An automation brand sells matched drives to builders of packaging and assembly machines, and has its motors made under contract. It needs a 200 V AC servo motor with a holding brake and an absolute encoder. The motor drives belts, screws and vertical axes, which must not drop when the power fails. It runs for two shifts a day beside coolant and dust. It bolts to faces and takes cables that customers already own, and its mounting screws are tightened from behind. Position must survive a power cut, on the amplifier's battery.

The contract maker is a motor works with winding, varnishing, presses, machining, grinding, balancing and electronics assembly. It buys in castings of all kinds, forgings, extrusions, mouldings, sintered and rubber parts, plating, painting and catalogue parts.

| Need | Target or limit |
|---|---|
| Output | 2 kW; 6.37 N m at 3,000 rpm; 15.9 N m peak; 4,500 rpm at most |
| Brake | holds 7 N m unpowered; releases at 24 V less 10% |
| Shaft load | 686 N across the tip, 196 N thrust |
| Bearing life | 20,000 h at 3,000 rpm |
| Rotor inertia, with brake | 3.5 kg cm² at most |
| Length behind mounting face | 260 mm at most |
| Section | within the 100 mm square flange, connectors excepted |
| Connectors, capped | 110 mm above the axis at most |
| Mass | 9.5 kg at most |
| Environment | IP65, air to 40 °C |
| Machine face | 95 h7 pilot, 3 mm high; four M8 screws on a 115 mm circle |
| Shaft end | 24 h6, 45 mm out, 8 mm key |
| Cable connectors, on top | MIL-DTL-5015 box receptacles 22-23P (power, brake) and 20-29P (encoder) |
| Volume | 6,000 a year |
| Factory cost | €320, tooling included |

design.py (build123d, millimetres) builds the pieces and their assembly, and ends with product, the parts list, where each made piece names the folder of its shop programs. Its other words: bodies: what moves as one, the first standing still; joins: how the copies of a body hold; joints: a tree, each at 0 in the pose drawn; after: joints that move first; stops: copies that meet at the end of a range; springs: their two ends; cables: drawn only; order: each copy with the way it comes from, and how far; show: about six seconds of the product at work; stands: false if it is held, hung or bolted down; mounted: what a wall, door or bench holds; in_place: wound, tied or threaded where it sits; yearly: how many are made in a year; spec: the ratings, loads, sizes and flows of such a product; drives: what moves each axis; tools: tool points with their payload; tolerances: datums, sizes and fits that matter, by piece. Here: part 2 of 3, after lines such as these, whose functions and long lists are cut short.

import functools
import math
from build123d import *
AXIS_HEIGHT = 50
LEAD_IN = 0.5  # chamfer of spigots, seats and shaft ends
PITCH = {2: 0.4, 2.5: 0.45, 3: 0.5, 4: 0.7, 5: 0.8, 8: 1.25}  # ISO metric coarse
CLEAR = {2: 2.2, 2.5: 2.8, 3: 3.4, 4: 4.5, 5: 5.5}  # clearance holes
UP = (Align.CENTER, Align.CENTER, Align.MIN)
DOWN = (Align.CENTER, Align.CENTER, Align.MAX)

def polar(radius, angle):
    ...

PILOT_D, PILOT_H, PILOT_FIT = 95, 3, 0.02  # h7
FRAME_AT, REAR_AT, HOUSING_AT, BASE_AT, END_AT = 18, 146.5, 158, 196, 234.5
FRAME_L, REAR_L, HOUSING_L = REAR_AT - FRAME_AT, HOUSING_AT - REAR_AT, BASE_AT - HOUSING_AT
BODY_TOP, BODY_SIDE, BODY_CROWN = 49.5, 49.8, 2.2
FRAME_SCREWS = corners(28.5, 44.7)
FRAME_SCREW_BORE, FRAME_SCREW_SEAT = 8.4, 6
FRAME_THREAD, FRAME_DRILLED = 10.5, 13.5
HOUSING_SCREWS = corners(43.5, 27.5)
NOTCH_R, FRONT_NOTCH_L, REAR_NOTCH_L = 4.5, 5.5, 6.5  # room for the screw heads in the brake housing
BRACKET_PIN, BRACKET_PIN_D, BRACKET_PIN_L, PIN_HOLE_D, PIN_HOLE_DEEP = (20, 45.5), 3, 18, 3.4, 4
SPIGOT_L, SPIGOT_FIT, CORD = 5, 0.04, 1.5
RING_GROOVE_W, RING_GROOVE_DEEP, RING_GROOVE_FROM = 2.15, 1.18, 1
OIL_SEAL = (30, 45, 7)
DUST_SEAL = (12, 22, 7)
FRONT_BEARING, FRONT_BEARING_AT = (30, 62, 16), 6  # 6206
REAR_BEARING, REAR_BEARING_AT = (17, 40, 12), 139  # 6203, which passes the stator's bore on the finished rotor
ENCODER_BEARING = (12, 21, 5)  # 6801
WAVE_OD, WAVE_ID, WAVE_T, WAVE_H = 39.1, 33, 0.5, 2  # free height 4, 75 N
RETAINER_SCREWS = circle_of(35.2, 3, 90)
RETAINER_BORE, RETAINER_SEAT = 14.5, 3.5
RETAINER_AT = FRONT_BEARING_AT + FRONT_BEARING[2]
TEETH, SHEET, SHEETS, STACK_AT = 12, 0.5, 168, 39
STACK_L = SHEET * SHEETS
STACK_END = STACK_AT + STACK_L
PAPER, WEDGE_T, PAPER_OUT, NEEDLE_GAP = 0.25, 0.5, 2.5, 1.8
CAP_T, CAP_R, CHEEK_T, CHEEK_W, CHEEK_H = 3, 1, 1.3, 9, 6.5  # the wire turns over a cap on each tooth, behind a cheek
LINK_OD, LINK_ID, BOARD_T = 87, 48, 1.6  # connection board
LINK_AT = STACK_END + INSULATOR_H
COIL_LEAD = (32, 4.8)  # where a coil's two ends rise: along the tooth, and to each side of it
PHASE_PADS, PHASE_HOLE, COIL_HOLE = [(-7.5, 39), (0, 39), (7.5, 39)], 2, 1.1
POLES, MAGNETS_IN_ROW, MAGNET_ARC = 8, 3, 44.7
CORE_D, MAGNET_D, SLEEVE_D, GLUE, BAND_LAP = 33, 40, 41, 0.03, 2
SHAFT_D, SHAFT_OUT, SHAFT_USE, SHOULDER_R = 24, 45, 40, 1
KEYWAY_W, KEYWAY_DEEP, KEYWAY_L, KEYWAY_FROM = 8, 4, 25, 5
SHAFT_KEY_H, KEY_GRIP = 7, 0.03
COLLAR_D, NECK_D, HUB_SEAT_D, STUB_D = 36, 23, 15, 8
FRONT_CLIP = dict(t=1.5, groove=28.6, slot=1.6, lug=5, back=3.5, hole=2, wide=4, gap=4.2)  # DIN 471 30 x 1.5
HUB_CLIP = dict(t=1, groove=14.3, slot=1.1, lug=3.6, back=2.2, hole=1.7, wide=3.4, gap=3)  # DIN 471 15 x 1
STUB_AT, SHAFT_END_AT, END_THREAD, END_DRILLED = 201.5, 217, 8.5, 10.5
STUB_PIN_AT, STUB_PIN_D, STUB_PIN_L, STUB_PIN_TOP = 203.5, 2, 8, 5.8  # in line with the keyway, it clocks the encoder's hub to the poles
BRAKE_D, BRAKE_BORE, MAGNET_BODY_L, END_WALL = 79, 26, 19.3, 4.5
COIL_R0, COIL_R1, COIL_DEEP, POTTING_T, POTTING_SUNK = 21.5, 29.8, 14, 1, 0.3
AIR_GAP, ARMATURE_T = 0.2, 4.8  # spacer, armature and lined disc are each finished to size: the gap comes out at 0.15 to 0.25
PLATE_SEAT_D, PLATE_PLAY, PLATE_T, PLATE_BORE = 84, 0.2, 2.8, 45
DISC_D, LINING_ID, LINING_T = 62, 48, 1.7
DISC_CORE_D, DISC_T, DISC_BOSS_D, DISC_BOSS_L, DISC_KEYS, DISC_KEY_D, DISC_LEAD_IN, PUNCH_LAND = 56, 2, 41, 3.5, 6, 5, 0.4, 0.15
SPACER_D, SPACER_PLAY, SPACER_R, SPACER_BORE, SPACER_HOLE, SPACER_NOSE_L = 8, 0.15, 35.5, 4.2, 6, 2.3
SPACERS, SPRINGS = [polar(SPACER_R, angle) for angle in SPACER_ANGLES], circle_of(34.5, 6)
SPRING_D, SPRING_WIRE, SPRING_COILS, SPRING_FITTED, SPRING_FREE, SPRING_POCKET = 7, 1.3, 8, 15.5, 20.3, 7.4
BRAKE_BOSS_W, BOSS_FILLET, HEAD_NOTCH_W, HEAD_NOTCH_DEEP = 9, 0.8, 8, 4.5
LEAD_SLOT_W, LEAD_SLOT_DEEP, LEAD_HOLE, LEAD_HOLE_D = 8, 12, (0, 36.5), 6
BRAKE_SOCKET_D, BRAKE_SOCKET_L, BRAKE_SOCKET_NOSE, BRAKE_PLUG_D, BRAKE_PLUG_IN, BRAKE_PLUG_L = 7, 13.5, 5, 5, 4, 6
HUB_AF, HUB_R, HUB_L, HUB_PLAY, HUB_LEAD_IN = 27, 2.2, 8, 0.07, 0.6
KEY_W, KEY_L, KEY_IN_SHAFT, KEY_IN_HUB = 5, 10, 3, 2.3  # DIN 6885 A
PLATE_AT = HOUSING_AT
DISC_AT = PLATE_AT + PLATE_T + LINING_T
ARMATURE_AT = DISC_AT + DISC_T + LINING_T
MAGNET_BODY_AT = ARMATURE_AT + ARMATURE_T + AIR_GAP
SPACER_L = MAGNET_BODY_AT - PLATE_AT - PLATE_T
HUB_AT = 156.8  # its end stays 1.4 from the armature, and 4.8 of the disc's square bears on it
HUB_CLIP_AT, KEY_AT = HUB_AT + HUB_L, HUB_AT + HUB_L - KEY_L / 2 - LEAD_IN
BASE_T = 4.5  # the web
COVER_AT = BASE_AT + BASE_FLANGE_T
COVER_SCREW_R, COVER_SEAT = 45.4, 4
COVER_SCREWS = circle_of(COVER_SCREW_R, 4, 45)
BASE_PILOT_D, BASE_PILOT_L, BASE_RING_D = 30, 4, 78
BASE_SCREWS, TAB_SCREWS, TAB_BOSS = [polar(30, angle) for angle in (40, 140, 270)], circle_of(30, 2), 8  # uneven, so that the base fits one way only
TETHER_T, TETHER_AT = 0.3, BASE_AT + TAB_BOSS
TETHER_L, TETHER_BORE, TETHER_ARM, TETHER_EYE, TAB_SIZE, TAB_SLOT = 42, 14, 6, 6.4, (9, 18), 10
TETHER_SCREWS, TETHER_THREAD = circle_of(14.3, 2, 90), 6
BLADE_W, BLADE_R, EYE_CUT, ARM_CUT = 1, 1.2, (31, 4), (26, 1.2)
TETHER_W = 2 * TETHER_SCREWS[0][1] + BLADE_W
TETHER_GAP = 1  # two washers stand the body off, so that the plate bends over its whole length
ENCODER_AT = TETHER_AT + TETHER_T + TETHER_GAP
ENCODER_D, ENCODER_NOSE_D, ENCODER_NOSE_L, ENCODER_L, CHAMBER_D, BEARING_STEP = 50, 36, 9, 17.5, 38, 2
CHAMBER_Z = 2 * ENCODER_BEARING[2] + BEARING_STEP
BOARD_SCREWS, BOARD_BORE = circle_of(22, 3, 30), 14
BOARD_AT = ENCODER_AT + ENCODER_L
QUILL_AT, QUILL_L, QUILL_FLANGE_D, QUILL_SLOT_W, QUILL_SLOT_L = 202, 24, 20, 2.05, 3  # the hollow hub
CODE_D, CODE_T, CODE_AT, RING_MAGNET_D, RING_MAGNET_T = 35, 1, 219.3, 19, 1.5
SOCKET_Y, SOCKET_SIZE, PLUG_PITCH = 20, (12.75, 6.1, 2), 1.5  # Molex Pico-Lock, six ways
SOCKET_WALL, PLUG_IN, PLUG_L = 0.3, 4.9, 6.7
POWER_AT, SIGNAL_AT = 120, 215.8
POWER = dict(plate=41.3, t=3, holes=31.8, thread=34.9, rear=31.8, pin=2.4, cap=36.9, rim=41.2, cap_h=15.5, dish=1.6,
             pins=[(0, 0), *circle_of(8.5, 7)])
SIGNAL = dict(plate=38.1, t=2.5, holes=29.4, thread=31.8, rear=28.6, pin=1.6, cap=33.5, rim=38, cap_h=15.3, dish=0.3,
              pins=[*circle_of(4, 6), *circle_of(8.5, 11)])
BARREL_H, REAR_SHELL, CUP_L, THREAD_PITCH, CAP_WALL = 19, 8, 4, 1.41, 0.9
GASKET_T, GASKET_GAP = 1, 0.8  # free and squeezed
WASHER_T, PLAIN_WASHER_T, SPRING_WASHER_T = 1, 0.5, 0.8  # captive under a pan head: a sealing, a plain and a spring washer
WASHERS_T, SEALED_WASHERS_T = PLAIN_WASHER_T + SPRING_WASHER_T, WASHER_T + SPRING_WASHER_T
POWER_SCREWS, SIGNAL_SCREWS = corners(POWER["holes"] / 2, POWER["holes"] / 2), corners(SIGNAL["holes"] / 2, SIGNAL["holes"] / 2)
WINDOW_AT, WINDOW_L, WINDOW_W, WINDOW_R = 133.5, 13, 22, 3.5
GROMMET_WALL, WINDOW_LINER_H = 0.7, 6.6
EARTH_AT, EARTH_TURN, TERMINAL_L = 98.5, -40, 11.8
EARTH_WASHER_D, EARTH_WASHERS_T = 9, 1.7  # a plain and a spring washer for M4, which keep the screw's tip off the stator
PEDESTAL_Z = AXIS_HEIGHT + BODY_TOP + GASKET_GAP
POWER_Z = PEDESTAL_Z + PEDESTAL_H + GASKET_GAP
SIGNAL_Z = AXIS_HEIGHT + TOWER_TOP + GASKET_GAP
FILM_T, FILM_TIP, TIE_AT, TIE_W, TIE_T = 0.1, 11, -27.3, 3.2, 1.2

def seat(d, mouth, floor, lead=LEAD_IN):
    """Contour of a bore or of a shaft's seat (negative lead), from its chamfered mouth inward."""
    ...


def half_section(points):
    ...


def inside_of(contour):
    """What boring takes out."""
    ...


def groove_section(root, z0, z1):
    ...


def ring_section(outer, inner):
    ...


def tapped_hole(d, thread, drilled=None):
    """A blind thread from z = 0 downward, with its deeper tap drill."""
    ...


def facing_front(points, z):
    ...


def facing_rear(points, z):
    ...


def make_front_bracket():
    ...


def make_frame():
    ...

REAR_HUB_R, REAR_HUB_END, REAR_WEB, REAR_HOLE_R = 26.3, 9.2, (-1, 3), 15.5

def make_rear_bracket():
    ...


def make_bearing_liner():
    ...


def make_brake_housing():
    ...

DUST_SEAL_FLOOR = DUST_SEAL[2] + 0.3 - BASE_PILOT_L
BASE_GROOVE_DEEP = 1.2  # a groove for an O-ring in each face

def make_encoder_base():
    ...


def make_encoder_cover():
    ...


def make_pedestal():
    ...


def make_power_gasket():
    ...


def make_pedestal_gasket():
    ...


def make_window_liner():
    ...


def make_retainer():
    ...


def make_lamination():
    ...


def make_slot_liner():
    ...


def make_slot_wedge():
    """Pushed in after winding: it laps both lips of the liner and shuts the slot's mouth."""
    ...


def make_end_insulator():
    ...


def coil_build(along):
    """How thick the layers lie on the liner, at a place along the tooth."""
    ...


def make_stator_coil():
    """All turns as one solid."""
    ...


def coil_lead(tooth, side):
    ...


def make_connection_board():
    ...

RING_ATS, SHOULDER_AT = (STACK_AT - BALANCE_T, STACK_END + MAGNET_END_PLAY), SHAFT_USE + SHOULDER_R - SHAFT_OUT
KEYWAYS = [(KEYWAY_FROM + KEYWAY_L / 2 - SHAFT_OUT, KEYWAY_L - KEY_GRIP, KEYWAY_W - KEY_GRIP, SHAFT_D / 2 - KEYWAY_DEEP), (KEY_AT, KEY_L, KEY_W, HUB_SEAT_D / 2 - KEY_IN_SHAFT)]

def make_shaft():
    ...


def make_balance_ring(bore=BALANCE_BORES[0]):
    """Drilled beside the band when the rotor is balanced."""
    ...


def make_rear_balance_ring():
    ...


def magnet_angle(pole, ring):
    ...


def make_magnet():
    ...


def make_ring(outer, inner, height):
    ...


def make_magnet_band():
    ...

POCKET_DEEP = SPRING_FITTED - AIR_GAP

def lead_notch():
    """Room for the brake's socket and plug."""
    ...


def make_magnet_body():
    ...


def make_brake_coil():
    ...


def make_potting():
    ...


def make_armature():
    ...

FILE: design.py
def make_brake_plate():
    with BuildPart() as part:
        with BuildSketch():
            add(ring_section(PLATE_SEAT_D - PLATE_PLAY, PLATE_BORE))
            add(lead_notch(), mode=Mode.SUBTRACT)
        extrude(amount=PLATE_T)
        with Locations(SPACERS):
            Hole(SPACER_HOLE / 2)
    return part.part


DISC_AF, DISC_CORNER_R = HUB_AF + HUB_PLAY, HUB_R - 0.5


def disc_square(out=0):
    with BuildSketch() as sketch:
        RectangleRounded(DISC_AF + 2 * out, DISC_AF + 2 * out, DISC_CORNER_R + out)
    return sketch.sketch


def disc_flange():
    """Its rim is scalloped, which keys the lining."""
    with BuildSketch() as sketch:
        Circle(DISC_CORE_D / 2)
        with PolarLocations(DISC_CORE_D / 2, DISC_KEYS):
            Circle(DISC_KEY_D / 2, mode=Mode.SUBTRACT)
    return sketch.sketch


def make_disc_core():
    with BuildPart() as part:
        extrude(disc_flange(), DISC_T)
        Cylinder(DISC_BOSS_D / 2, DISC_BOSS_L, align=DOWN)
        extrude(disc_square(), DISC_T + DISC_BOSS_L, both=True, mode=Mode.SUBTRACT)
        extrude(Pos(0, 0, -DISC_BOSS_L) * disc_square(PUNCH_LAND + DISC_LEAD_IN), DISC_LEAD_IN, taper=45, mode=Mode.SUBTRACT)
    return part.part


def make_lining(stock=0):
    """Hot-pressed round the core's rim in one piece; both faces are finished afterwards."""
    with BuildPart() as part:
        extrude(Pos(0, 0, -LINING_T - stock) * ring_section(DISC_D, LINING_ID), DISC_T + 2 * (LINING_T + stock))
        extrude(disc_flange(), DISC_T, mode=Mode.SUBTRACT)
    return part.part


def hub_bore_section(bore):
    with BuildSketch() as sketch:
        Circle(bore / 2)
        Rectangle(KEY_W + 0.01, HUB_SEAT_D / 2 + KEY_IN_HUB, align=(Align.CENTER, Align.MIN))
    return sketch.sketch


HUB_INSIDE = seat(HUB_SEAT_D, 0, HUB_L, 0.3)


def make_brake_hub():
    with BuildPart() as part:
        with BuildSketch():
            RectangleRounded(HUB_AF, HUB_AF, HUB_R)
        extrude(amount=HUB_L)
        chamfer(part.edges().group_by(Axis.Z)[-1], HUB_LEAD_IN)
        extrude(hub_bore_section(HUB_SEAT_D), HUB_L, mode=Mode.SUBTRACT)
        revolve(inside_of(HUB_INSIDE), Axis.Z, mode=Mode.SUBTRACT)
    return part.part


SPACER_OUTSIDE = [*seat(SPACER_HOLE - 0.1, -SPACER_NOSE_L, 0, -0.3), (SPACER_D / 2, 0), (SPACER_D / 2, SPACER_L)]  # its nose stands in the plate
SPACER_END = seat(SPACER_D, SPACER_L, SPACER_L - 1, -0.3)[:2]


def make_brake_spacer():
    with BuildPart() as part:
        revolve(half_section([(SPACER_BORE / 2, -SPACER_NOSE_L), *SPACER_OUTSIDE[:-1], *SPACER_END[::-1], (SPACER_BORE / 2, SPACER_L)]), Axis.Z)
    return part.part


def make_brake_spring():
    return make_ring(SPRING_D, SPRING_D - 2 * SPRING_WIRE, SPRING_FITTED)


def keyed_section(d):
    with BuildSketch() as sketch:
        Circle(d / 2)
        with Locations((0, d / 2 - 0.7)):
            Rectangle(d, d, align=(Align.CENTER, Align.MIN), mode=Mode.SUBTRACT)
    return sketch.sketch


def make_brake_socket():
    """Its shoulder lies on the bracket's web at z = 0; the contacts are left out."""
    with BuildPart() as part:
        Cylinder((LEAD_HOLE_D - GLUE) / 2, BRAKE_SOCKET_NOSE, align=DOWN)
        chamfer(part.edges().sort_by(Axis.Z)[0], 0.3)
        Cylinder(BRAKE_SOCKET_D / 2, BRAKE_SOCKET_L, align=UP)
        extrude(Pos(0, 0, BRAKE_SOCKET_L) * keyed_section(BRAKE_PLUG_D), -BRAKE_PLUG_IN - 0.5, mode=Mode.SUBTRACT)
    return part.part


def make_brake_plug():
    with BuildPart() as part:
        extrude(keyed_section(BRAKE_PLUG_D + 0.04), -BRAKE_PLUG_IN)
        chamfer(part.edges().group_by(Axis.Z)[0], 0.3)
        Cylinder(BRAKE_SOCKET_D / 2, BRAKE_PLUG_L, align=UP)
    return part.part


# ---------------------------------------------------------------- encoder

ENCODER_OUTSIDE = [*seat(ENCODER_NOSE_D, 0, ENCODER_NOSE_L, -0.3), *seat(ENCODER_D, ENCODER_NOSE_L, ENCODER_L, -0.3)]
ENCODER_FRONT_SEAT = [*seat(ENCODER_BEARING[1] + GLUE, 0, ENCODER_BEARING[2], 0.3), (9.6, ENCODER_BEARING[2]), (9.6, CHAMBER_Z - ENCODER_BEARING[2])]
ENCODER_REAR_SEAT = [*seat(CHAMBER_D, ENCODER_L, CHAMBER_Z, 0.3), *seat(ENCODER_BEARING[1] + GLUE, CHAMBER_Z, CHAMBER_Z - ENCODER_BEARING[2], 0.3)]


def make_encoder_body():
    with BuildPart() as part:
        revolve(half_section([*ENCODER_OUTSIDE, *ENCODER_REAR_SEAT, *reversed(ENCODER_FRONT_SEAT)]), Axis.Z)
        with Locations(BOARD_SCREWS):
            Hole(2 / 2)
        with Locations(facing_front(TETHER_SCREWS, 0)):
            add(tapped_hole(2.5, TETHER_THREAD), mode=Mode.SUBTRACT)
    return part.part


QUILL_SHOULDER, QUILL_SEAT = ENCODER_AT + CHAMBER_Z - QUILL_AT, CODE_AT - QUILL_AT
QUILL_FRONT = [*seat(ENCODER_BEARING[0] - GLUE, 0, QUILL_SHOULDER, -LEAD_IN), (7.2, QUILL_SHOULDER), (7.2, QUILL_SHOULDER + 0.5),
               (QUILL_FLANGE_D / 2, QUILL_SHOULDER + 0.5), (QUILL_FLANGE_D / 2, QUILL_SEAT)]
QUILL_REAR = seat(ENCODER_BEARING[0], QUILL_L, QUILL_SEAT, -LEAD_IN)
QUILL_BORE = seat(STUB_D, 0, SHAFT_END_AT - QUILL_AT)


def make_encoder_hub():
    with BuildPart() as part:
        revolve(half_section([*QUILL_FRONT, *reversed(QUILL_REAR), (CLEAR[4] / 2, QUILL_L), (CLEAR[4] / 2, QUILL_BORE[-1][1]), *reversed(QUILL_BORE)]), Axis.Z)
        Box(QUILL_SLOT_W, STUB_D, QUILL_SLOT_L, align=(Align.CENTER, Align.MIN, Align.MIN), mode=Mode.SUBTRACT)
    return part.part


def make_spring_plate():
    """Flat and without preload as fitted: it stops the encoder's body from turning, and its blades give as the shaft runs out, shifts and grows."""
    with BuildPart() as part:
        with BuildSketch() as flat:
            Rectangle(TETHER_L, TETHER_W)
            Rectangle(2 * TAB_SCREWS[0][0], TETHER_ARM)
            with Locations(TAB_SCREWS):
                Rectangle(*TAB_SIZE)
            with GridLocations(0, TETHER_W - 2 * BLADE_W - EYE_CUT[1], 1, 2):
                Rectangle(*EYE_CUT, mode=Mode.SUBTRACT)
            with Locations(TETHER_SCREWS):
                Rectangle(TETHER_EYE, TETHER_EYE)
            fillet(flat.vertices(), BLADE_R)
            with GridLocations(TETHER_L - 2 * BLADE_W - ARM_CUT[1], 0, 2, 1):
                SlotOverall(*ARM_CUT, rotation=90, mode=Mode.SUBTRACT)
            with Locations(TAB_SCREWS):
                SlotOverall(TAB_SLOT, CLEAR[3], rotation=90, mode=Mode.SUBTRACT)
            Circle(TETHER_BORE / 2, mode=Mode.SUBTRACT)
            with Locations(TETHER_SCREWS):
                Circle(CLEAR[2.5] / 2, mode=Mode.SUBTRACT)
        extrude(amount=TETHER_T)
    return part.part


def make_encoder_board():
    with BuildPart() as part:
        extrude(ring_section(ENCODER_D, BOARD_BORE), BOARD_T)
        with Locations(BOARD_SCREWS):
            Hole(CLEAR[2] / 2)
    return part.part


def make_glued_ring(outer, height):
    """Code disc or ring magnet; the chamfer clears the fillet of the hub."""
    with BuildPart() as part:
        revolve(half_section([*seat(ENCODER_BEARING[0] + 2 * GLUE, 0, height, 0.3), (outer / 2, height), (outer / 2, 0)]), Axis.Z)
    return part.part


def make_board_socket():
    w, deep, high = SOCKET_SIZE
    with BuildPart() as part:
        Box(w, deep, high, align=UP)
        with Locations((0, (deep - PLUG_IN) / 2, SOCKET_WALL)):
            Box(w - 2, PLUG_IN, high - 2 * SOCKET_WALL, align=UP, mode=Mode.SUBTRACT)
        with Locations((2, (deep - PLUG_IN) / 2, high - 1)):
            Box(1, PLUG_IN, 1, align=UP, mode=Mode.SUBTRACT)  # keyway
    return part.part


def make_harness_plug():
    w, deep, high = SOCKET_SIZE
    middle = deep / 2 - PLUG_IN + PLUG_L / 2
    with BuildPart() as part:
        with Locations((0, middle, SOCKET_WALL)):
            Box(w - 2 + 0.04, PLUG_L, high - 2 * SOCKET_WALL, align=UP)
        with Locations((2, middle, high - 1)):
            Box(1, PLUG_L, 0.9, align=UP)  # key
    return part.part


# ---------------------------------------------------------------- standard parts

def make_bearing_ring(size, outer, ring_d):
    """One ring of a sealed ball bearing; the outer one carries the seals. ring_d is where the two meet."""
    bore, outside, width = size
    c, pitch, ball = 0.3 if width < 10 else 0.8, (bore + outside) / 4, 0.15 * (outside - bore)
    with BuildPart() as part:
        if outer:
            r, land, lip = outside / 2, outside / 2 - (ring_d - bore) / 2, ring_d / 2 + 0.03
            revolve(half_section([(r - c, 0), (r, c), (r, width - c), (r - c, width), (land, width), (land, width - 0.3), (lip, width - 0.3), (lip, 0.3), (land, 0.3), (land, 0)]), Axis.Z)
            with Locations((0, 0, width / 2)):
                Torus(pitch, ball)  # the row of balls
        else:
            r = bore / 2
            revolve(half_section([(r + c, 0), (r, c), (r, width - c), (r + c, width), (ring_d / 2, width), (ring_d / 2, 0)]), Axis.Z)
            with Locations((0, 0, width / 2)):
                Torus(pitch, ball + 0.02, mode=Mode.SUBTRACT)  # raceway
    return part.part


def make_lip_seal(size, face_groove):
    """Air side on z = 0."""
    r, h, w = size[0] / 2, (size[1] - size[0]) / 2, size[2]
    case = [(0.93, 0), (1, 0.1), (1, 0.9), (0.93, 1), (0.76, 1), (0.72, 0.95), (0.72, 0.28)]
    lip = [(0.3, 0.28), (0.25, 0.42), (0.3, 0.56), (0.42, 0.6), (0.42, 0.74), (0.36, 0.88), (0.3, 0.95), (0.23, 0.95), (0, 0.72), (0.2, 0.28), (0.02, 0.1), (0.02, 0.04), (0.22, 0.03)]
    with BuildPart() as part:
        revolve(half_section([(r + a * h, b * w) for a, b in case] + [(r + a * w, b * w) for a, b in lip]), Axis.Z)
        if face_groove:
            revolve(half_section([(r + 0.45 * h, -1), (r + 0.52 * h, 1), (r + 0.7 * h, 1), (r + 0.77 * h, -1)]), Axis.Z, mode=Mode.SUBTRACT)
    return part.part


def make_o_ring(bore):
    with BuildPart() as part:
        Torus((bore + CORD) / 2, CORD / 2)
    return part.part


def make_wave_washer():
    wave = (WAVE_H - WAVE_T) / 2
    rims = [Edge.make_spline([(*polar(d / 2, a), wave + wave * math.cos(math.radians(3 * a))) for a in range(0, 360, 10)], periodic=True) for d in (WAVE_ID, WAVE_OD)]
    with BuildPart() as part:
        extrude(Face.make_surface_from_curves(*rims), amount=WAVE_T, dir=(0, 0, 1))
    return part.part


def make_circlip(t, groove, slot, lug, back, hole, wide, gap):
    inner, across = groove / 2, (gap + wide) / 2
    down = math.sqrt((inner + lug - hole) ** 2 - across**2)
    with BuildPart() as part:
        with BuildSketch():
            with Locations((0, 0.2 * back)):
                Circle(inner + 0.8 * back)
            with Locations((-across, -0.6 * inner), (across, -0.6 * inner)):
                Rectangle(wide, inner + lug, align=(Align.CENTER, Align.MAX))
            Circle(inner + lug, mode=Mode.INTERSECT)
            Circle(inner, mode=Mode.SUBTRACT)
            Rectangle(gap, inner + 2 * lug, align=(Align.CENTER, Align.MAX), mode=Mode.SUBTRACT)
            with Locations((-across, -down), (across, -down)):
                Circle(hole / 2, mode=Mode.SUBTRACT)
        extrude(amount=t)
    return part.part


def make_key(width, height, length):
    with BuildPart() as part:
        with BuildSketch():
            SlotOverall(length, width)
        extrude(amount=height)
        chamfer(part.edges().group_by(Axis.Z)[0] + part.edges().group_by(Axis.Z)[-1], 0.3)
    return part.part


def shank_section(d, length):
    tip = 0.12 * d
    return half_section([(0, 0), (d / 2, 0), (d / 2, tip - length), (d / 2 - tip, -length), (0, -length)])


def make_cap_screw(d, length):
    """ISO 4762."""
    head, key = {4: (7, 3), 5: (8.5, 4)}[d]
    with BuildPart() as part:
        Cylinder(head / 2, d, align=UP)
        chamfer(part.edges().sort_by(Axis.Z)[-1], 0.1 * d)
        revolve(shank_section(d, length), Axis.Z)
        with BuildSketch(Plane.XY.offset(d)):
            RegularPolygon(key / 2, 6, major_radius=False)
        extrude(amount=-0.55 * d, mode=Mode.SUBTRACT)
    return part.part


def make_pan_screw(d, length, washers=0, washer_d=6.8):
    """ISO 7045; washers is the height of what is captive under the head."""
    head, high = {2: (4, 1.6), 2.5: (5, 2.1), 3: (5.6, 2.4), 4: (8, 3.1)}[d]
    with BuildPart() as part:
        Cylinder(head / 2, washers + high, align=UP)
        fillet(part.edges().sort_by(Axis.Z)[-1], 0.55 * high)
        if washers:
            Cylinder(washer_d / 2, washers - SPRING_WASHER_T, align=UP)
            revolve(groove_section(head / 2 - 0.4, washers - 0.15, washers), Axis.Z, mode=Mode.SUBTRACT)
        revolve(shank_section(d, length - washers), Axis.Z)
        with BuildSketch(Plane.XY.offset(washers + high)):
            Rectangle(d, d / 4)
            Rectangle(d / 4, d)
        extrude(amount=-0.6 * high, mode=Mode.SUBTRACT)
    return part.part


def make_spring_pin(d, length):
    """ISO 8752, as it sits in its hole."""
    with BuildPart() as part:
        extrude(ring_section(d, 0.6 * d), -length)
        chamfer(part.edges().filter_by(lambda edge: edge.length > 2 * d).filter_by(GeomType.CIRCLE), 0.1 * d)
        Box(d, 0.1 * d, length, align=(Align.MIN, Align.CENTER, Align.MAX), mode=Mode.SUBTRACT)
    return part.part


def make_grooved_pin(d, length):
    """ISO 8745; the ridges that grip in its hole are left out."""
    with BuildPart() as part:
        Cylinder(d / 2, length, align=UP)
        chamfer(part.edges().filter_by(GeomType.CIRCLE), 0.1 * d)
    return part.part


def make_earth_terminal():
    with BuildPart() as part:
        with BuildSketch():
            Circle(4.25)
            Rectangle(7.6, 3.4, align=(Align.MIN, Align.CENTER))
            Circle(2.15, mode=Mode.SUBTRACT)
        extrude(amount=0.8)
        with BuildSketch(Plane.YZ.offset(7)):
            with Locations((0, 2)):
                Circle(2)
                Circle(1.2, mode=Mode.SUBTRACT)
        extrude(amount=TERMINAL_L - 7)
    return part.part


def plate_section(size):
    with BuildSketch() as sketch:
        RectangleRounded(size["plate"], size["plate"], 3.6)
        with GridLocations(size["holes"], size["holes"], 2, 2):
            Circle(1.6, mode=Mode.SUBTRACT)
    return sketch.sketch


def make_receptacle(size):
    r, top = size["thread"] / 2, size["t"] + BARREL_H
    crests = [p for k in range(1, 6) for p in ((r - 0.7, size["t"] + k * THREAD_PITCH), (r, size["t"] + (k + 0.4) * THREAD_PITCH), (r, size["t"] + (k + 0.6) * THREAD_PITCH))][:-1]
    with BuildPart() as part:
        extrude(plate_section(size), size["t"])
        revolve(half_section([(0, -REAR_SHELL), (size["rear"] / 2, -REAR_SHELL), (size["rear"] / 2, size["t"] / 2), (r - 0.7, size["t"] / 2), *crests,
                              (r, top - 1), (r - 1, top), (r - 2.5, top), (r - 2.5, top - 14), (0, top - 14)]), Axis.Z)
        with Locations((r - 3, 0, top - 14)):
            Box(2, 2, 13, align=UP)  # the key
        with Locations(facing_rear(size["pins"], top - 14)):
            Cylinder(size["pin"] / 2, 10, align=UP)
        with Locations(facing_rear(size["pins"], -REAR_SHELL)):
            Cylinder(size["pin"] / 2 + 0.5, CUP_L, align=DOWN)  # solder cups
    return part.part


def make_receptacle_gasket(size):
    with BuildPart() as part:
        extrude(plate_section(size), GASKET_T)
        Hole(size["rear"] / 2 + 0.2)
    return part.part


def make_cap(size):
    """The ceiling that rests on the receptacle's mouth is z = 0."""
    bore, top = size["thread"] / 2 - 0.02, CAP_WALL + size["dish"]
    skirt = top - size["cap_h"]
    with BuildPart() as part:
        with BuildSketch(Plane.XZ):
            with BuildLine():
                Polyline((0, CAP_WALL), (0, 0), (bore, 0), (bore, skirt), (size["cap"] / 2, skirt), (size["cap"] / 2, top - 1.3), (size["rim"] / 2, top - 1.3),
                         (size["rim"] / 2, top - 0.4), (size["rim"] / 2 - 0.4, top), (size["cap"] / 2, top))
                TangentArc((0, CAP_WALL), (size["cap"] / 2, top), tangent=(1, 0))
            make_face()
        revolve(axis=Axis.Z)
    return part.part


def wrap_section(z, out=0, size=1):
    """Round the shaft's end and over its key."""
    r, x, y = (size * v for v in (SHAFT_D / 2, KEYWAY_W / 2, SHAFT_D / 2 - KEYWAY_DEEP + SHAFT_KEY_H))
    u, v = polar(r, math.degrees(math.atan2(y, x) - math.acos(r / math.hypot(x, y))))
    with BuildSketch(Plane.XY.offset(z)) as sketch:
        with BuildLine():
            Polyline((u, v), (x, y), (-x, y), (-u, v))
            ThreePointArc((-u, v), (0, -r), (u, v))
        make_face()
        if out:
            offset(amount=out)
    return sketch.sketch


def make_shaft_wrap():
    """The film's loose end is a plain cone."""
    mouth, tip = SHAFT_USE - SHAFT_OUT - 1, -SHAFT_OUT - FILM_TIP
    with BuildPart() as part:
        for out, mode in ((FILM_T, Mode.ADD), (0, Mode.SUBTRACT)):
            loft([wrap_section(mouth, out), wrap_section(-SHAFT_OUT, out), wrap_section(tip - out, out, 0.3)], ruled=True, mode=mode)
    return part.part


def make_rubber_band():
    with BuildPart() as part:
        extrude(wrap_section(0, FILM_T + TIE_T) - wrap_section(0), TIE_W)
    return part.part


# ---------------------------------------------------------------- places

MOTOR = Location(Plane(origin=(0, 0, AXIS_HEIGHT), x_dir=(0, 1, 0), z_dir=(1, 0, 0)))


def at(station, place=(0, 0), turn=0):
    """A piece whose Z points to the rear."""
    return MOTOR * Location((*place, station), (0, 0, turn))


def reversed_at(station, place=(0, 0)):
    """A piece whose Z points to the front."""
    return at(station, place) * Location((0, 0, 0), (0, 180, 0))


def upright(station, z, place=(0, 0)):
    return Location((station + place[0], place[1], z))


def point(station, place):
    return [station, place[0], AXIS_HEIGHT + place[1]]


GROOVE_MIDDLE = RING_GROOVE_FROM + RING_GROOVE_W / 2
SQUEEZE = (GASKET_T - GASKET_GAP) / 2
BRAKE_SOCKET_AT = REAR_AT + REAR_WEB[1]
BRAKE_PLUG_AT = BRAKE_SOCKET_AT + BRAKE_SOCKET_L

if __name__ == "__main__":
    lamination, slot_liner, coil, insulator, magnet = make_lamination(), make_slot_liner(), make_stator_coil(), make_end_insulator(), make_magnet()
    wedge, spacer, spring = make_slot_wedge(), make_brake_spacer(), make_brake_spring()
    m4x20, m4x40, m5x25 = make_cap_screw(4, 20), make_cap_screw(4, 40), make_cap_screw(5, 25)
    m3x6, m3x10, m3x35 = make_pan_screw(3, 6, WASHERS_T), make_pan_screw(3, 10, WASHERS_T), make_pan_screw(3, 35, SEALED_WASHERS_T)
    m2x6, m2_5x6, plate_washer, m5_seal = make_pan_screw(2, 6), make_pan_screw(2.5, 6), make_ring(6, 2.7, TETHER_GAP), make_ring(10, 5.7, WASHER_T)
    large_ring, base_ring = make_o_ring(87.5), make_o_ring(BASE_RING_D)
    small_outer, small_inner = make_bearing_ring(ENCODER_BEARING, True, 14.9), make_bearing_ring(ENCODER_BEARING, False, 14.9)
    small_ats = (ENCODER_AT, ENCODER_AT + CHAMBER_Z - ENCODER_BEARING[2])
    assembly = Compound(children=[
        at(FRAME_AT) * make_frame(),  # Frame-1
        at(0) * make_front_bracket(),  # Front bracket-1
        at(REAR_AT) * make_rear_bracket(),  # Rear bracket-1
        at(HOUSING_AT) * make_brake_housing(),  # Brake housing-1
        at(BASE_AT) * make_encoder_base(),  # Encoder base-1
        at(COVER_AT) * make_encoder_cover(),  # Encoder cover-1
        upright(POWER_AT, PEDESTAL_Z) * make_pedestal(),  # Pedestal-1
        upright(POWER_AT, PEDESTAL_Z - GASKET_GAP - SQUEEZE) * make_pedestal_gasket(),  # Pedestal gasket-1
        upright(POWER_AT, POWER_Z - GASKET_GAP - SQUEEZE) * make_power_gasket(),  # Power gasket-1
        upright(POWER_AT, POWER_Z) * make_receptacle(POWER),  # Power receptacle-1
        upright(POWER_AT, POWER_Z + POWER["t"] + BARREL_H) * make_cap(POWER),  # Power cap-1
        upright(SIGNAL_AT, SIGNAL_Z - GASKET_GAP - SQUEEZE) * make_receptacle_gasket(SIGNAL),  # Signal gasket-1
        upright(SIGNAL_AT, SIGNAL_Z) * make_receptacle(SIGNAL),  # Signal receptacle-1
        upright(SIGNAL_AT, SIGNAL_Z + SIGNAL["t"] + BARREL_H) * make_cap(SIGNAL),  # Signal cap-1
        upright(EARTH_AT, AXIS_HEIGHT + BODY_TOP) * Rot(0, 0, EARTH_TURN) * make_earth_terminal(),  # Earth terminal-1
        upright(EARTH_AT, AXIS_HEIGHT + BODY_TOP + 0.8) * make_pan_screw(4, 6, EARTH_WASHERS_T, EARTH_WASHER_D),  # Earth screw-1
        upright(WINDOW_AT, PEDESTAL_Z - 0.1 - WINDOW_LINER_H) * make_window_liner(),  # Window liner-1
        at(REAR_AT + (REAR_L + BRACKET_PIN_L) / 2, BRACKET_PIN) * make_spring_pin(BRACKET_PIN_D, BRACKET_PIN_L),  # Bracket pin-1
        at(BRAKE_SOCKET_AT, LEAD_HOLE) * make_brake_socket(),  # Brake socket-1
        at(BRAKE_PLUG_AT, LEAD_HOLE) * make_brake_plug(),  # Brake plug-1
        *[upright(POWER_AT, POWER_Z + POWER["t"], p) * m3x35 for p in POWER_SCREWS],  # Pedestal screw
        *[upright(SIGNAL_AT, SIGNAL_Z + SIGNAL["t"], p) * m3x10 for p in SIGNAL_SCREWS],  # Screw M3x10
        *[at(COVER_AT + COVER_SEAT, p) * m3x10 for p in COVER_SCREWS],  # Screw M3x10
        *[at(BASE_AT + BASE_T, p) * m3x10 for p in BASE_SCREWS],  # Screw M3x10
        *[reversed_at(FRAME_SCREW_SEAT, p) * m4x20 for p in FRAME_SCREWS],  # Screw M4x20
        *[at(HOUSING_AT, p) * m4x20 for p in FRAME_SCREWS],  # Screw M4x20
        *[at(BASE_AT - REAR_NOTCH_L, p) * m4x40 for p in HOUSING_SCREWS],  # Housing screw
        *[at(MAGNET_BODY_AT + MAGNET_BODY_L - HEAD_NOTCH_DEEP, p) * m4x40 for p in SPACERS],  # Brake screw
        *[reversed_at(RETAINER_SEAT - WASHER_T, p) * m5x25 for p in RETAINER_SCREWS],  # Retainer screw

        *[at(RETAINER_SEAT - WASHER_T, p) * m5_seal for p in RETAINER_SCREWS],  # Sealing washer
        *[at(station + GROOVE_MIDDLE) * large_ring for station in (FRAME_AT, HOUSING_AT)],  # Large O-ring
        at(REAR_AT - GROOVE_MIDDLE) * make_o_ring(85.5),  # Frame O-ring-1
        *[at(station) * base_ring for station in (BASE_AT + BASE_GROOVE_DEEP / 2, COVER_AT - BASE_GROOVE_DEEP / 2)],  # Base O-ring
        at(-PILOT_H) * make_lip_seal(OIL_SEAL, True),  # Oil seal-1
        at(BASE_AT + DUST_SEAL_FLOOR - DUST_SEAL[2]) * make_lip_seal(DUST_SEAL, False),  # Dust seal-1
        at(FRONT_BEARING_AT) * make_bearing_ring(FRONT_BEARING, True, 40.3),  # Front bearing outer-1
        at(FRONT_BEARING_AT) * make_bearing_ring(FRONT_BEARING, False, 40.3),  # Front bearing inner-1
        at(FRONT_BEARING_AT - FRONT_CLIP["t"]) * make_circlip(**FRONT_CLIP),  # Front circlip-1
        at(RETAINER_AT) * make_retainer(),  # Retainer-1
        at(REAR_BEARING_AT) * make_bearing_ring(REAR_BEARING, True, 24.5),  # Rear bearing outer-1
        at(REAR_BEARING_AT) * make_bearing_ring(REAR_BEARING, False, 24.5),  # Rear bearing inner-1
        at(REAR_BEARING_AT) * make_bearing_liner(),  # Bearing liner-1
        at(REAR_BEARING_AT + REAR_BEARING[2]) * make_wave_washer(),  # Wave washer-1
        *[at(STACK_AT + k * SHEET) * lamination for k in range(SHEETS)],  # Lamination
        *[at(STACK_AT - PAPER_OUT, turn=(k + 0.5) * 360 / TEETH) * slot_liner for k in range(TEETH)],  # Slot liner
        *[at(STACK_AT - PAPER_OUT, turn=(k + 0.5) * 360 / TEETH) * wedge for k in range(TEETH)],  # Slot wedge
        reversed_at(STACK_AT) * insulator,  # End insulator-1
        at(STACK_END) * insulator,  # End insulator-2
        *[at(STACK_AT + STACK_L / 2, turn=k * 360 / TEETH) * coil for k in range(TEETH)],  # Stator coil
        at(LINK_AT) * make_connection_board(),  # Connection board-1
        at(0) * make_shaft(),  # Shaft-1
        upright(STUB_PIN_AT, AXIS_HEIGHT + STUB_PIN_TOP - STUB_PIN_L) * make_grooved_pin(STUB_PIN_D, STUB_PIN_L),  # Stub pin-1
        at(RING_ATS[0]) * make_balance_ring(),  # Balance ring-1
        at(RING_ATS[1]) * make_rear_balance_ring(),  # Rear balance ring-1
        *[at(STACK_AT + n * STACK_L / MAGNETS_IN_ROW, turn=magnet_angle(k, n) - MAGNET_ARC / 2) * magnet for k in range(POLES) for n in range(MAGNETS_IN_ROW)],  # Magnet
        at(STACK_AT - BAND_LAP) * make_magnet_band(),  # Magnet band-1
        upright(KEY_AT, AXIS_HEIGHT + KEYWAYS[1][3]) * make_key(KEY_W, KEY_W, KEY_L),  # Hub key-1
        upright(KEYWAYS[0][0], AXIS_HEIGHT + KEYWAYS[0][3]) * make_key(KEYWAY_W, SHAFT_KEY_H, KEYWAY_L),  # Shaft key-1
        at(HUB_AT) * make_brake_hub(),  # Brake hub-1
        at(HUB_CLIP_AT) * make_circlip(**HUB_CLIP),  # Hub circlip-1
        at(DISC_AT) * make_disc_core(),  # Disc core-1
        at(DISC_AT) * make_lining(),  # Lining-1
        at(PLATE_AT) * make_brake_plate(),  # Brake plate-1
        at(ARMATURE_AT) * make_armature(),  # Armature-1
        *[at(PLATE_AT + PLATE_T, p) * spacer for p in SPACERS],  # Brake spacer
        *[at(MAGNET_BODY_AT - AIR_GAP, p) * spring for p in SPRINGS],  # Brake spring
        at(MAGNET_BODY_AT) * make_magnet_body(),  # Magnet body-1
        at(MAGNET_BODY_AT + POTTING_SUNK + POTTING_T) * make_brake_coil(),  # Brake coil-1
        at(MAGNET_BODY_AT + POTTING_SUNK) * make_potting(),  # Potting-1
        at(TETHER_AT) * make_spring_plate(),  # Spring plate-1
        *[at(TETHER_AT + TETHER_T, p) * m3x6 for p in TAB_SCREWS],  # Tab screw
        *[reversed_at(TETHER_AT, p) * m2_5x6 for p in TETHER_SCREWS],  # Plate screw
        *[at(TETHER_AT + TETHER_T, p) * plate_washer for p in TETHER_SCREWS],  # Plate washer
        at(ENCODER_AT) * make_encoder_body(),  # Encoder body-1
        *[at(station) * small_outer for station in small_ats],  # Encoder bearing outer
        *[at(station) * small_inner for station in small_ats],  # Encoder bearing inner
        at(QUILL_AT) * make_encoder_hub(),  # Encoder hub-1
        at(QUILL_AT + QUILL_L) * make_cap_screw(4, 16),  # Hub screw-1
        at(CODE_AT) * make_glued_ring(CODE_D, CODE_T),  # Code disc-1
        at(CODE_AT + CODE_T) * make_glued_ring(RING_MAGNET_D, RING_MAGNET_T),  # Ring magnet-1
        at(BOARD_AT) * make_encoder_board(),  # Encoder board-1
        *[at(BOARD_AT + BOARD_T, p) * m2x6 for p in BOARD_SCREWS],  # Board screw
        at(BOARD_AT + BOARD_T, (0, SOCKET_Y)) * make_board_socket(),  # Board socket-1
        at(BOARD_AT + BOARD_T, (0, SOCKET_Y)) * make_harness_plug(),  # Harness plug-1
        at(0) * make_shaft_wrap(),  # Shaft wrap-1
        at(TIE_AT) * make_rubber_band(),  # Rubber band-1
    ])

FRONT, REAR, TOP = [-1, 0, 0], [1, 0, 0], [0, 0, 1]


def copies(name, first, last):
    return [f"{name}-{k}" for k in range(first, last + 1)]


def put(names, way, travel):
    return {"put": [names] if isinstance(names, str) else names, "from": way, "travel": travel}


def lay(name):
    return {"put": [name]}


def made(folder, material, finish, **more):
    return {"folder": folder, "material": material, "finish": finish, **more}


def bought(name, material, finish, grams, **more):
    return {"bought": name, "material": material, "finish": finish, "grams": grams, **more}


def thread(d, start, end, male=False):
    return {"male": male, "d": d, "pitch": PITCH[d], "from": list(start), "to": list(end)}


def captive_screw(d, length, grams, washer="spring and plain washer", high=WASHERS_T, finish="blackened steel"):
    return bought(f"pan head screw M{d}x{length} with captive {washer}", "steel", finish, grams, threads=[thread(d, (0, 0, 0), (0, 0, high - length), True)])


def o_ring(size):
    return {"bought": f"ORING {size}", "material": "rubber FKM"}


def wire(d, colour, *way):
    return {"d": d, "finish": colour, "through": [["frame", list(place), list(heading)] for place, heading in way]}


def cup(size, station, z, pin):
    x, y = size["pins"][pin]
    return (station + x, y, z - REAR_SHELL - CUP_L), TOP


def heading(bearing, rise=0):
    flat, up = polar(1, rise)
    return (*polar(flat, bearing), up)


# Service loops in the pedestal: pulled up, each lead stands 30 mm or more out of its top, to be soldered to the receptacle
# For each pin: x and y from the receptacle's axis, height over the frame, bearing and rise
PIN_A, PIN_B, PIN_C, PIN_D, PIN_G, PIN_H = 5, 4, 3, 2, 6, 0
POWER_LOOPS = {
    PIN_A: [(14, 2.5, 11, 105, 25), (7, 14.5, 11.5, 140, -20), (-6.5, 14, 2.5, 225, -20), (-10, 3, 2.5, 275, 25)],
    PIN_B: [(16, -6, 14, 235, 30), (6.5, -14.5, 13.5, 205, -35), (-1.5, -13, 4.5, 130, -35), (-5.5, -4, 2.5, 105, 15)],
    PIN_C: [(16, -1, 12, 235, 30), (-4.5, -16, 12, 165, -35), (-9.5, -11, 6, 105, -40), (-6, 2.5, 2.5, 55, 20)],
    PIN_D: [(-6.5, -14.5, 2.5, 320, 15), (2, -17, 5, 0, 0), (13.5, -7.5, 2, 80, -15), (10.5, 3, 3, 135, 25)],
    PIN_G: [(11, 5.5, 11, 120, 25), (2.5, 15, 13.5, 150, -5), (-11.5, 12.5, 9, 235, -20), (-9.5, -3.5, 4.5, 320, 5)],
    PIN_H: [(5.5, -6.5, 9, 210, 15), (-2.5, -10, 11, 195, 10), (-19.5, -4.5, 9, 95, -20), (-12, 4.5, 4, 10, 0)],
}
POWER_LEAD_D, BRAKE_LEAD_D = 2.3, 1.4  # 2 and 0.5 mm2 in ETFE
HARNESS_PINS, HARNESS_LOOP_Y, HARNESS_LOOP_R, HARNESS_STEP = (11, 12, 13, 14, 15, 16), 30, 10.7, 1.25


def to_power_pin(pin):
    return [*[((POWER_AT + x, y, AXIS_HEIGHT + BODY_TOP + z), heading(*way)) for x, y, z, *way in POWER_LOOPS[pin]], cup(POWER, POWER_AT, POWER_Z, pin)]


def phase_lead(pad, pin, colour):
    station = LINK_AT + BOARD_T + 1.3
    return wire(POWER_LEAD_D, colour, (point(station, pad), TOP), (point(station, (pad[0], LINK_OD / 2)), TOP), *to_power_pin(pin))


def earth_lead():
    along, across = polar(TERMINAL_L, EARTH_TURN)
    return wire(POWER_LEAD_D, "green plastic", (point(EARTH_AT + along, (across, BODY_TOP + 2)), heading(EARTH_TURN)), *to_power_pin(PIN_D))


def brake_lead(side, pin):
    """Laid through the window before the rear bracket is closed."""
    y = 0.9 * side
    return wire(BRAKE_LEAD_D, "yellow plastic", (point(BRAKE_SOCKET_AT - BRAKE_SOCKET_NOSE, (y, LEAD_HOLE[1])), FRONT),
                (point(LINK_AT + 3.2, (3.75 * side, LEAD_HOLE[1] + 7)), TOP), *to_power_pin(pin))


def coil_tail(side):
    """From the plug along the magnet body's slot to the brake's coil."""
    y, bend = 0.9 * side, LEAD_HOLE[1] - COIL_R1 + 0.15
    turn = MAGNET_BODY_AT + LEAD_SLOT_DEEP - BRAKE_LEAD_D - bend
    return wire(BRAKE_LEAD_D, "yellow plastic", (point(BRAKE_PLUG_AT + BRAKE_PLUG_L, (y, LEAD_HOLE[1])), REAR), (point(turn, (y, LEAD_HOLE[1])), REAR),
                (point(turn + bend, (y, LEAD_HOLE[1] - bend)), [0, 0, -1]))


def harness_lead(way, colour):
    """Up from the plug and round under the receptacle, so that the cover comes off far enough to unplug it."""
    station, across, pin = BOARD_AT + BOARD_T + SOCKET_SIZE[2] / 2, (way - 2.5) * PLUG_PITCH, HARNESS_PINS[way]
    r, bend = HARNESS_LOOP_R, 4.2 + (5 - way) * HARNESS_STEP
    level, (x, y) = HARNESS_LOOP_Y + bend, SIGNAL["pins"][pin]
    end = math.degrees(math.atan2(y, x)) % 360 - 18 - 5 * way

    def round_at(angle):
        u, v = polar(r, angle)
        return point(SIGNAL_AT + u, (v, level)), heading(angle + 90)

    return wire(0.9, colour, (point(station, (across, SOCKET_Y + SOCKET_SIZE[1] / 2 - PLUG_IN + PLUG_L)), TOP),
                (point(SIGNAL_AT + r, ((way - 2.5) * HARNESS_STEP, HARNESS_LOOP_Y)), TOP),
                *[round_at(45 + k * (end - 60) / 3) for k in range(4)], cup(SIGNAL, SIGNAL_AT, SIGNAL_Z, pin))


LAMINATIONS, LINERS, WEDGES, COILS = copies("Lamination", 1, SHEETS), *(copies(name, 1, TEETH) for name in ("Slot liner", "Slot wedge", "Stator coil"))
MAGNETS, BRAKE_SPRINGS = copies("Magnet", 1, POLES * MAGNETS_IN_ROW), copies("Brake spring", 1, len(SPRINGS))
BEARING_6206, BEARING_6203, BEARING_6801 = (
    f"deep groove ball bearing {name}, {size[0]} x {size[1]} x {size[2]}, polyurea grease for 160 C"
    for name, size in (("6206-2RS C3 with fkm seals", FRONT_BEARING), ("6203-2RS C3 with fkm seals", REAR_BEARING), ("6801-2Z", ENCODER_BEARING)))

product = {
    "name": "AC servo motor 2 kW with holding brake and absolute encoder",
    "yearly": 6000,
    "pieces": {
        "Frame": made("frame", "aluminium 6063-T6", "#1c1d22 paint", threads=[
            *[thread(4, (*p, z), (*p, z + way * FRAME_THREAD)) for p in FRAME_SCREWS for z, way in ((0, 1), (FRAME_L, -1))]]),
        "Front bracket": made("front_bracket", "aluminium A356", "aluminium"),
        "Rear bracket": made("rear_bracket", "aluminium A380", "#1c1d22 paint"),
        "Brake housing": made("brake_housing", "aluminium A380", "#1c1d22 paint"),
        "Encoder base": made("encoder_base", "aluminium A380", "#1c1d22 paint"),
        "Encoder cover": made("encoder_cover", "aluminium A380", "#1c1d22 paint"),
        "Pedestal": made("pedestal", "aluminium A380", "#1c1d22 paint"),
        "Pedestal gasket": made("pedestal_gasket", "rubber FKM", "black rubber"),
        "Power gasket": made("power_gasket", "rubber FKM", "black rubber"),
        "Retainer": made("retainer", "structural steel S355", "zinc steel"),
        "Bearing liner": made("bearing_liner", "steel C45", "steel"),
        "Lamination": made("lamination", "electrical steel M400-50A", "grey steel"),
        "End insulator": made("end_insulator", "PPS-GF40", "black plastic"),
        "Connection board": made("connection_board", "FR4", "green"),
        "Shaft": made("shaft", "steel C45", "bright steel"),
        "Balance ring": made("balance_ring", "brass C360", "brass"),
        "Rear balance ring": made("rear_balance_ring", "brass C360", "brass"),
        "Brake hub": made("brake_hub", "sintered steel", "grey steel"),
        "Disc core": made("disc_core", "sintered steel", "grey steel"),
        "Lining": made("lining", "bakelite", "#5a4632 plastic"),  # a filled phenolic holding-brake compound, friction 0.35 or more
        "Brake plate": made("brake_plate", "mild steel S235", "zinc steel"),
        "Armature": made("armature", "mild steel S235", "zinc steel"),
        "Brake spacer": made("brake_spacer", "free-cutting steel 11SMnPb30", "zinc steel"),
        "Brake spring": made("brake_spring", "stainless steel 304", "stainless steel"),
        "Magnet body": made("magnet_body", "mild steel S235", "zinc steel"),
        "Spring plate": made("spring_plate", "stainless spring steel 301", "stainless steel", flexible=True),
        "Encoder body": made("encoder_body", "aluminium 6061-T6", "aluminium"),
        "Encoder hub": made("encoder_hub", "stainless steel 303", "stainless steel"),
        "Encoder board": made("encoder_board", "FR4", "green"),
        "Stator coil": bought("enamelled copper magnet wire 0.75 mm, class 200, 82 turns, 0.7 ohm", "copper", "copper", 70),
        "Slot liner": bought("aramid slot insulation paper 0.25 mm", "aramid paper", "#e8dfc0 plastic", 1),
        "Slot wedge": bought("aramid slot closure strip 0.5 mm", "aramid paper", "#e8dfc0 plastic", 0.3),
        "Magnet": bought("NdFeB arc magnet N38SH, R20 x R16.5 x 28, 44.7 degrees", "NdFeB", "nickel", 10.4),
        "Magnet band": bought("glass fibre banding tape with epoxy, 0.5 mm", "glass fibre", "#cdb98a plastic", 10),
        "Brake coil": bought("enamelled copper magnet wire 0.315 mm, 840 turns in layers, taped: brake coil 24 V 19 W", "copper", "copper", 96),
        "Potting": bought("epoxy potting resin", "epoxy", "black plastic", 2),
        "Front bearing outer": bought(BEARING_6206, "bearing steel", "steel", 140),
        "Front bearing inner": bought(BEARING_6206, "bearing steel", "steel", 60),
        "Rear bearing outer": bought(BEARING_6203, "bearing steel", "steel", 45),
        "Rear bearing inner": bought(BEARING_6203, "bearing steel", "steel", 20),
        "Encoder bearing outer": bought(BEARING_6801, "bearing steel", "steel", 4),
        "Encoder bearing inner": bought(BEARING_6801, "bearing steel", "steel", 2),
        "Wave washer": bought("wave spring washer for bearing 6203, 39.1 x 33 x 0.5, 75 N", "spring steel", "bright steel", 1.4, flexible=True),
        "Front circlip": bought("shaft circlip DIN 471 30 x 1.5, groove 28.6 x 1.6", "spring steel", "blackened spring steel", 3.3),
        "Hub circlip": bought("shaft circlip DIN 471 15 x 1, groove 14.3 x 1.1", "spring steel", "blackened spring steel", 0.7),
        "Hub key": bought("parallel key DIN6885 A 5 x 5 x 10, steel C45", "steel C45", "bright steel", 1.7),
        "Shaft key": bought("parallel key DIN6885 A 8 x 7 x 25, steel C45", "steel C45", "bright steel", 10),
        "Oil seal": bought("rotary shaft seal 30 x 45 x 7, type AS, fkm", "rubber", "black rubber", 13),
        "Dust seal": bought("rotary shaft seal 12 x 22 x 7, type AS, fkm", "rubber", "black rubber", 4.1),
        "Large O-ring": o_ring("87.5x1.5"),
        "Frame O-ring": o_ring("85.5x1.5"),
        "Base O-ring": o_ring("78x1.5"),
        "Power receptacle": bought("box mount receptacle MS3102A22-23P, 8 pins, 500 V, 23 A, shell in conductive black zinc-nickel", "aluminium", "black zinc", 48),
        "Signal receptacle": bought("box mount receptacle MS3102A20-29P, 17 pins, 500 V, 13 A, shell in conductive black zinc-nickel", "aluminium", "black zinc", 38),
        "Signal gasket": bought("receptacle flange gasket, shell 20, 1 mm, fluorosilicone", "rubber", "black rubber", 1),
        "Power cap": bought("push-on protective cap for 1 3/8 inch thread", "LDPE", "#d8262f plastic", 3.6),
        "Signal cap": bought("push-on protective cap for 1 1/4 inch thread", "LDPE", "#d8262f plastic", 2.4),
        "Shaft wrap": bought("anti-rust film 0.1 mm", "LDPE", "clear", 0.4, flexible=True),
        "Rubber band": bought("rubber band 3.2 x 1.2 mm", "rubber", "#d2a844 rubber", 0.3),
        "Earth terminal": bought("crimp ring terminal M4, bare, 1.5-2.5 mm2", "copper, tinned", "tin", 0.7),
        "Code disc": bought("reflective chrome on glass code disc 35 x 12 x 1, absolute, for iC-PZ205", "glass", "chrome", 2.1),  # centred by its track as it is bonded
        "Ring magnet": bought("bonded NdFeB ring magnet 19 x 12 x 1.5, two poles across, 150 C", "NdFeB", "black plastic", 1.5),
        "Brake socket": bought("miniature round panel socket, keyed, 2 ways, 60 V, 3 A, 150 C", "PPS", "black plastic", 1),
        "Brake plug": bought("miniature round plug, keyed, 2 ways, 60 V, 3 A, 150 C", "PPS", "black plastic", 0.6),
        "Window liner": bought("silicone edge strip 6.6 x 0.7, 62 long", "silicone", "white rubber", 0.3),
        "Board socket": bought("Molex Pico-Lock header 504050-0691, 6 ways, 150 V, 2 A, 150 C", "PA9T", "black plastic", 0.3),
        "Harness plug": bought("Molex Pico-Lock plug 504051-0601, keyed, 6 ways, 150 V, 2 A, 150 C", "PA9T", "black plastic", 0.2),
        # Screws without a spring washer go in with medium thread lock
        # The pedestal's screws go in with neutral-curing silicone under their washers, which seals each shank in the receptacle's hole
        "Pedestal screw": captive_screw(3, 35, 2.5, "spring washer and bonded sealing washer, fkm", SEALED_WASHERS_T),
        "Screw M3x10": captive_screw(3, 10, 1.2),
        "Tab screw": captive_screw(3, 6, 1),
        "Screw M4x20": {"bought": "ISO4762 M4x20", "finish": "blackened steel"},
        "Housing screw": {"bought": "ISO4762 M4x40", "finish": "blackened steel"},
        "Hub screw": {"bought": "ISO4762 M4x16"},
        "Brake screw": {"bought": "ISO4762 M4x40", "finish": "blackened steel"},
        "Retainer screw": {"bought": "ISO4762 M5x25", "finish": "blackened steel"},
        "Sealing washer": bought("bonded seal M5, 5.7 x 10 x 1, steel and fkm", "steel", "blackened steel", 0.3),
        "Earth screw": captive_screw(4, 6, 2, high=EARTH_WASHERS_T, finish="zinc steel"),
        "Bracket pin": bought("slotted spring pin ISO 8752 3 x 18, heavy duty, 6.32 kN", "spring steel", "blackened spring steel", 0.6),
        "Stub pin": bought("grooved pin ISO 8745 2 x 8, half-length taper grooved, for a drilled H11 hole", "steel", "steel", 0.2),
        "Plate screw": {"bought": "ISO7045 M2.5x6"},
        "Plate washer": bought("spacer washer 2.7 x 6 x 1", "stainless steel", "stainless steel", 0.2),
        "Board screw": {"bought": "ISO7045 M2x6"},
    },
    "bodies": {
        "frame": ["Frame-1"],
        "rotor": ["Shaft-1", "Stub pin-1", "Balance ring-1", "Rear balance ring-1", *MAGNETS, "Magnet band-1", "Front bearing inner-1", "Front circlip-1", "Rear bearing inner-1",
                  "Hub key-1", "Brake hub-1", "Hub circlip-1", "Encoder hub-1", "Hub screw-1", "Encoder bearing inner-1", "Encoder bearing inner-2",
                  "Code disc-1", "Ring magnet-1", "Shaft key-1", "Shaft wrap-1", "Rubber band-1"],
        "disc": ["Disc core-1", "Lining-1"],
        "armature": ["Armature-1"],
    },
    "joins": [
        *[[a, b, "glue"] for a, b in zip(LAMINATIONS, LAMINATIONS[1:])],  # bonding varnish
        *[[name, "Frame-1", "press"] for name in LAMINATIONS],
        ["Window liner-1", "Frame-1", "glue"], ["Brake socket-1", "Rear bracket-1", "glue"],  # neutral-curing silicone adhesive
        ["Brake plug-1", "Brake socket-1", "press"], ["Bracket pin-1", "Rear bracket-1", "press"], ["Stub pin-1", "Shaft-1", "press"],
        # The wound stator is impregnated with varnish
        ["End insulator-1", LAMINATIONS[0], "glue"], ["End insulator-2", LAMINATIONS[-1], "glue"], ["Connection board-1", "End insulator-2", "glue"],
        *[[liner, coil, "glue"] for liner, coil in zip(LINERS, COILS)], *[[coil, "End insulator-2", "glue"] for coil in COILS],
        *[[wedge, liner, "glue"] for wedge, liner in zip(WEDGES, LINERS)],
        ["Balance ring-1", "Shaft-1", "press"], ["Rear balance ring-1", "Shaft-1", "press"], *[[m, "Shaft-1", "glue"] for m in MAGNETS],
        *[["Magnet band-1", under, "glue"] for under in ("Magnet-2", "Balance ring-1", "Rear balance ring-1")],
        ["Front bearing inner-1", "Shaft-1", "press"], ["Rear bearing inner-1", "Shaft-1", "press"], ["Bearing liner-1", "Rear bracket-1", "press"],
        ["Front circlip-1", "Shaft-1", "snap"], ["Hub circlip-1", "Shaft-1", "snap"],
        ["Brake hub-1", "Shaft-1", "glue"],  # retaining compound of medium strength fills the play of bore and key; a puller breaks it
        ["Oil seal-1", "Front bracket-1", "press"], ["Dust seal-1", "Encoder base-1", "press"],
        ["Lining-1", "Disc core-1", "overmould"], ["Potting-1", "Magnet body-1", "glue"], ["Brake coil-1", "Potting-1", "glue"],
        *[[f"Encoder bearing inner-{k}", "Encoder hub-1", "glue"] for k in (1, 2)], *[[f"Encoder bearing outer-{k}", "Encoder body-1", "glue"] for k in (1, 2)],
        ["Code disc-1", "Encoder hub-1", "glue"], ["Ring magnet-1", "Encoder hub-1", "glue"],
        ["Board socket-1", "Encoder board-1", "solder"], ["Harness plug-1", "Board socket-1", "press"],  # the plug has a latch
        ["Power cap-1", "Power receptacle-1", "press"], ["Signal cap-1", "Signal receptacle-1", "press"],
        ["Shaft key-1", "Shaft-1", "press"], ["Rubber band-1", "Shaft-1", "tie"], ["Rubber band-1", "Shaft wrap-1", "tie"],  # the band is stretched over the film
    ],
    "joints": [
        {"name": "shaft", "type": "hinge", "on": "frame", "moves": "rotor", "at": point(0, (0, 0)), "axis": REAR, "after": {"brake": AIR_GAP, "disc float": AIR_GAP / 2}},
        {"name": "brake", "type": "slide", "on": "frame", "moves": "armature", "at": point(ARMATURE_AT, (0, 0)), "axis": REAR, "range": [0, AIR_GAP]},
        {"name": "disc float", "type": "slide", "on": "rotor", "moves": "disc", "at": point(DISC_AT, (0, 0)), "axis": REAR, "range": [0, AIR_GAP], "after": {"brake": AIR_GAP}},
    ],
    "stops": [{"joint": "brake", "at": AIR_GAP, "between": ["Armature-1", "Magnet body-1"]}, {"joint": "brake", "at": 0, "between": ["Armature-1", "Lining-1"]},
              {"joint": "disc float", "at": 0, "between": ["Lining-1", "Brake plate-1"]}, {"joint": "disc float", "at": AIR_GAP, "between": ["Lining-1", "Armature-1"]}],
    "springs": [{"copy": name, "from": ["frame", point(MAGNET_BODY_AT + POCKET_DEEP, p)], "to": ["armature", point(MAGNET_BODY_AT - AIR_GAP, p)]} for name, p in zip(BRAKE_SPRINGS, SPRINGS)],
    # Shaft: 0.47 N m an ampere with hot magnets, 14 A rated; the peak takes 35 A cold and 40 A hot; cogging under 1%; inertia 2.9 kg cm2; 4,500 rpm at most.
    # The brake's coil works the joint "brake": it releases hot and at 21.6 V, also across the widest gap and with some wear of the lining.
    "drives": [{"joint": "shaft", "by": ["Stator coil-1", "Magnet-2"], "rated": 6.37, "peak": 15.9, "speed": 27000, "brake": True}],
    "tools": [{"on": "Shaft-1", "at": point(-SHAFT_OUT, (0, 0)), "payload_kg": 70}],  # the rating is 686 N across the shaft's tip
    # Supply rails. The amplifier with its breaker and overload trip, the stop circuit and the brake's fused 24 V unit stand in a cabinet of their own.
    #   Motor: amplifier, 3 x 200 V, 14 A rated, 40 A peak; power receptacle A, B, C; three leads of 2 mm2; connection board; 12 coils in star.
    #   Earth: power receptacle D; 2 mm2; ring terminal on the frame; from there metal on metal through the pedestal's feet and pads to the receptacle's shell.
    #   Brake: 24 V, 0.8 A, through the amplifier's interlock relay and the stop button in series; power receptacle G, H; two leads of 0.5 mm2; socket; plug; coil.
    #   Encoder: amplifier, 5 V, 0.1 A, and its 3.6 V battery; signal receptacle; six leads (5 V, 0 V, battery, RS-485 pair, shield); plug; board.
    #   Battery: 10 uA for the sleeping processor and the two turn-counting latches; detector and line driver hang on the 5 V alone.
    "cables": [
        phase_lead(PHASE_PADS[0], PIN_A, "red plastic"), phase_lead(PHASE_PADS[1], PIN_B, "white plastic"), phase_lead(PHASE_PADS[2], PIN_C, "black plastic"),
        earth_lead(), brake_lead(-1, PIN_G), brake_lead(1, PIN_H), coil_tail(-1), coil_tail(1),
        *[wire(0.75, "copper", (point(STACK_END + CAP_T + coil_build(COIL_LEAD[0]) - 1, coil_lead(k, side)), REAR), (point(LINK_AT, coil_lead(k, side)), REAR)) for k in range(TEETH) for side in (1, -1)],
        *[harness_lead(way, f"{colour} plastic") for way, colour in enumerate(("red", "black", "orange", "blue", "white", "grey"))],
    ],
    "order": [
        lay("Frame-1"),
        {"group": "stator", "steps": [
            *[put(sheet, REAR, 5) for sheet in LAMINATIONS], put("End insulator-1", FRONT, 10), put("End insulator-2", REAR, 10), put(LINERS, REAR, 100),
            {"put": COILS, "in_place": "wound"}, put(WEDGES, FRONT, 100), put("Connection board-1", REAR, 10)]},
        put("@stator", FRONT, 125), put("Window liner-1", TOP, 10),  # the stack drops into the heated frame, onto its shoulder
        {"group": "front end", "steps": [lay("Front bracket-1"), put("Large O-ring-1", REAR, 10)]},
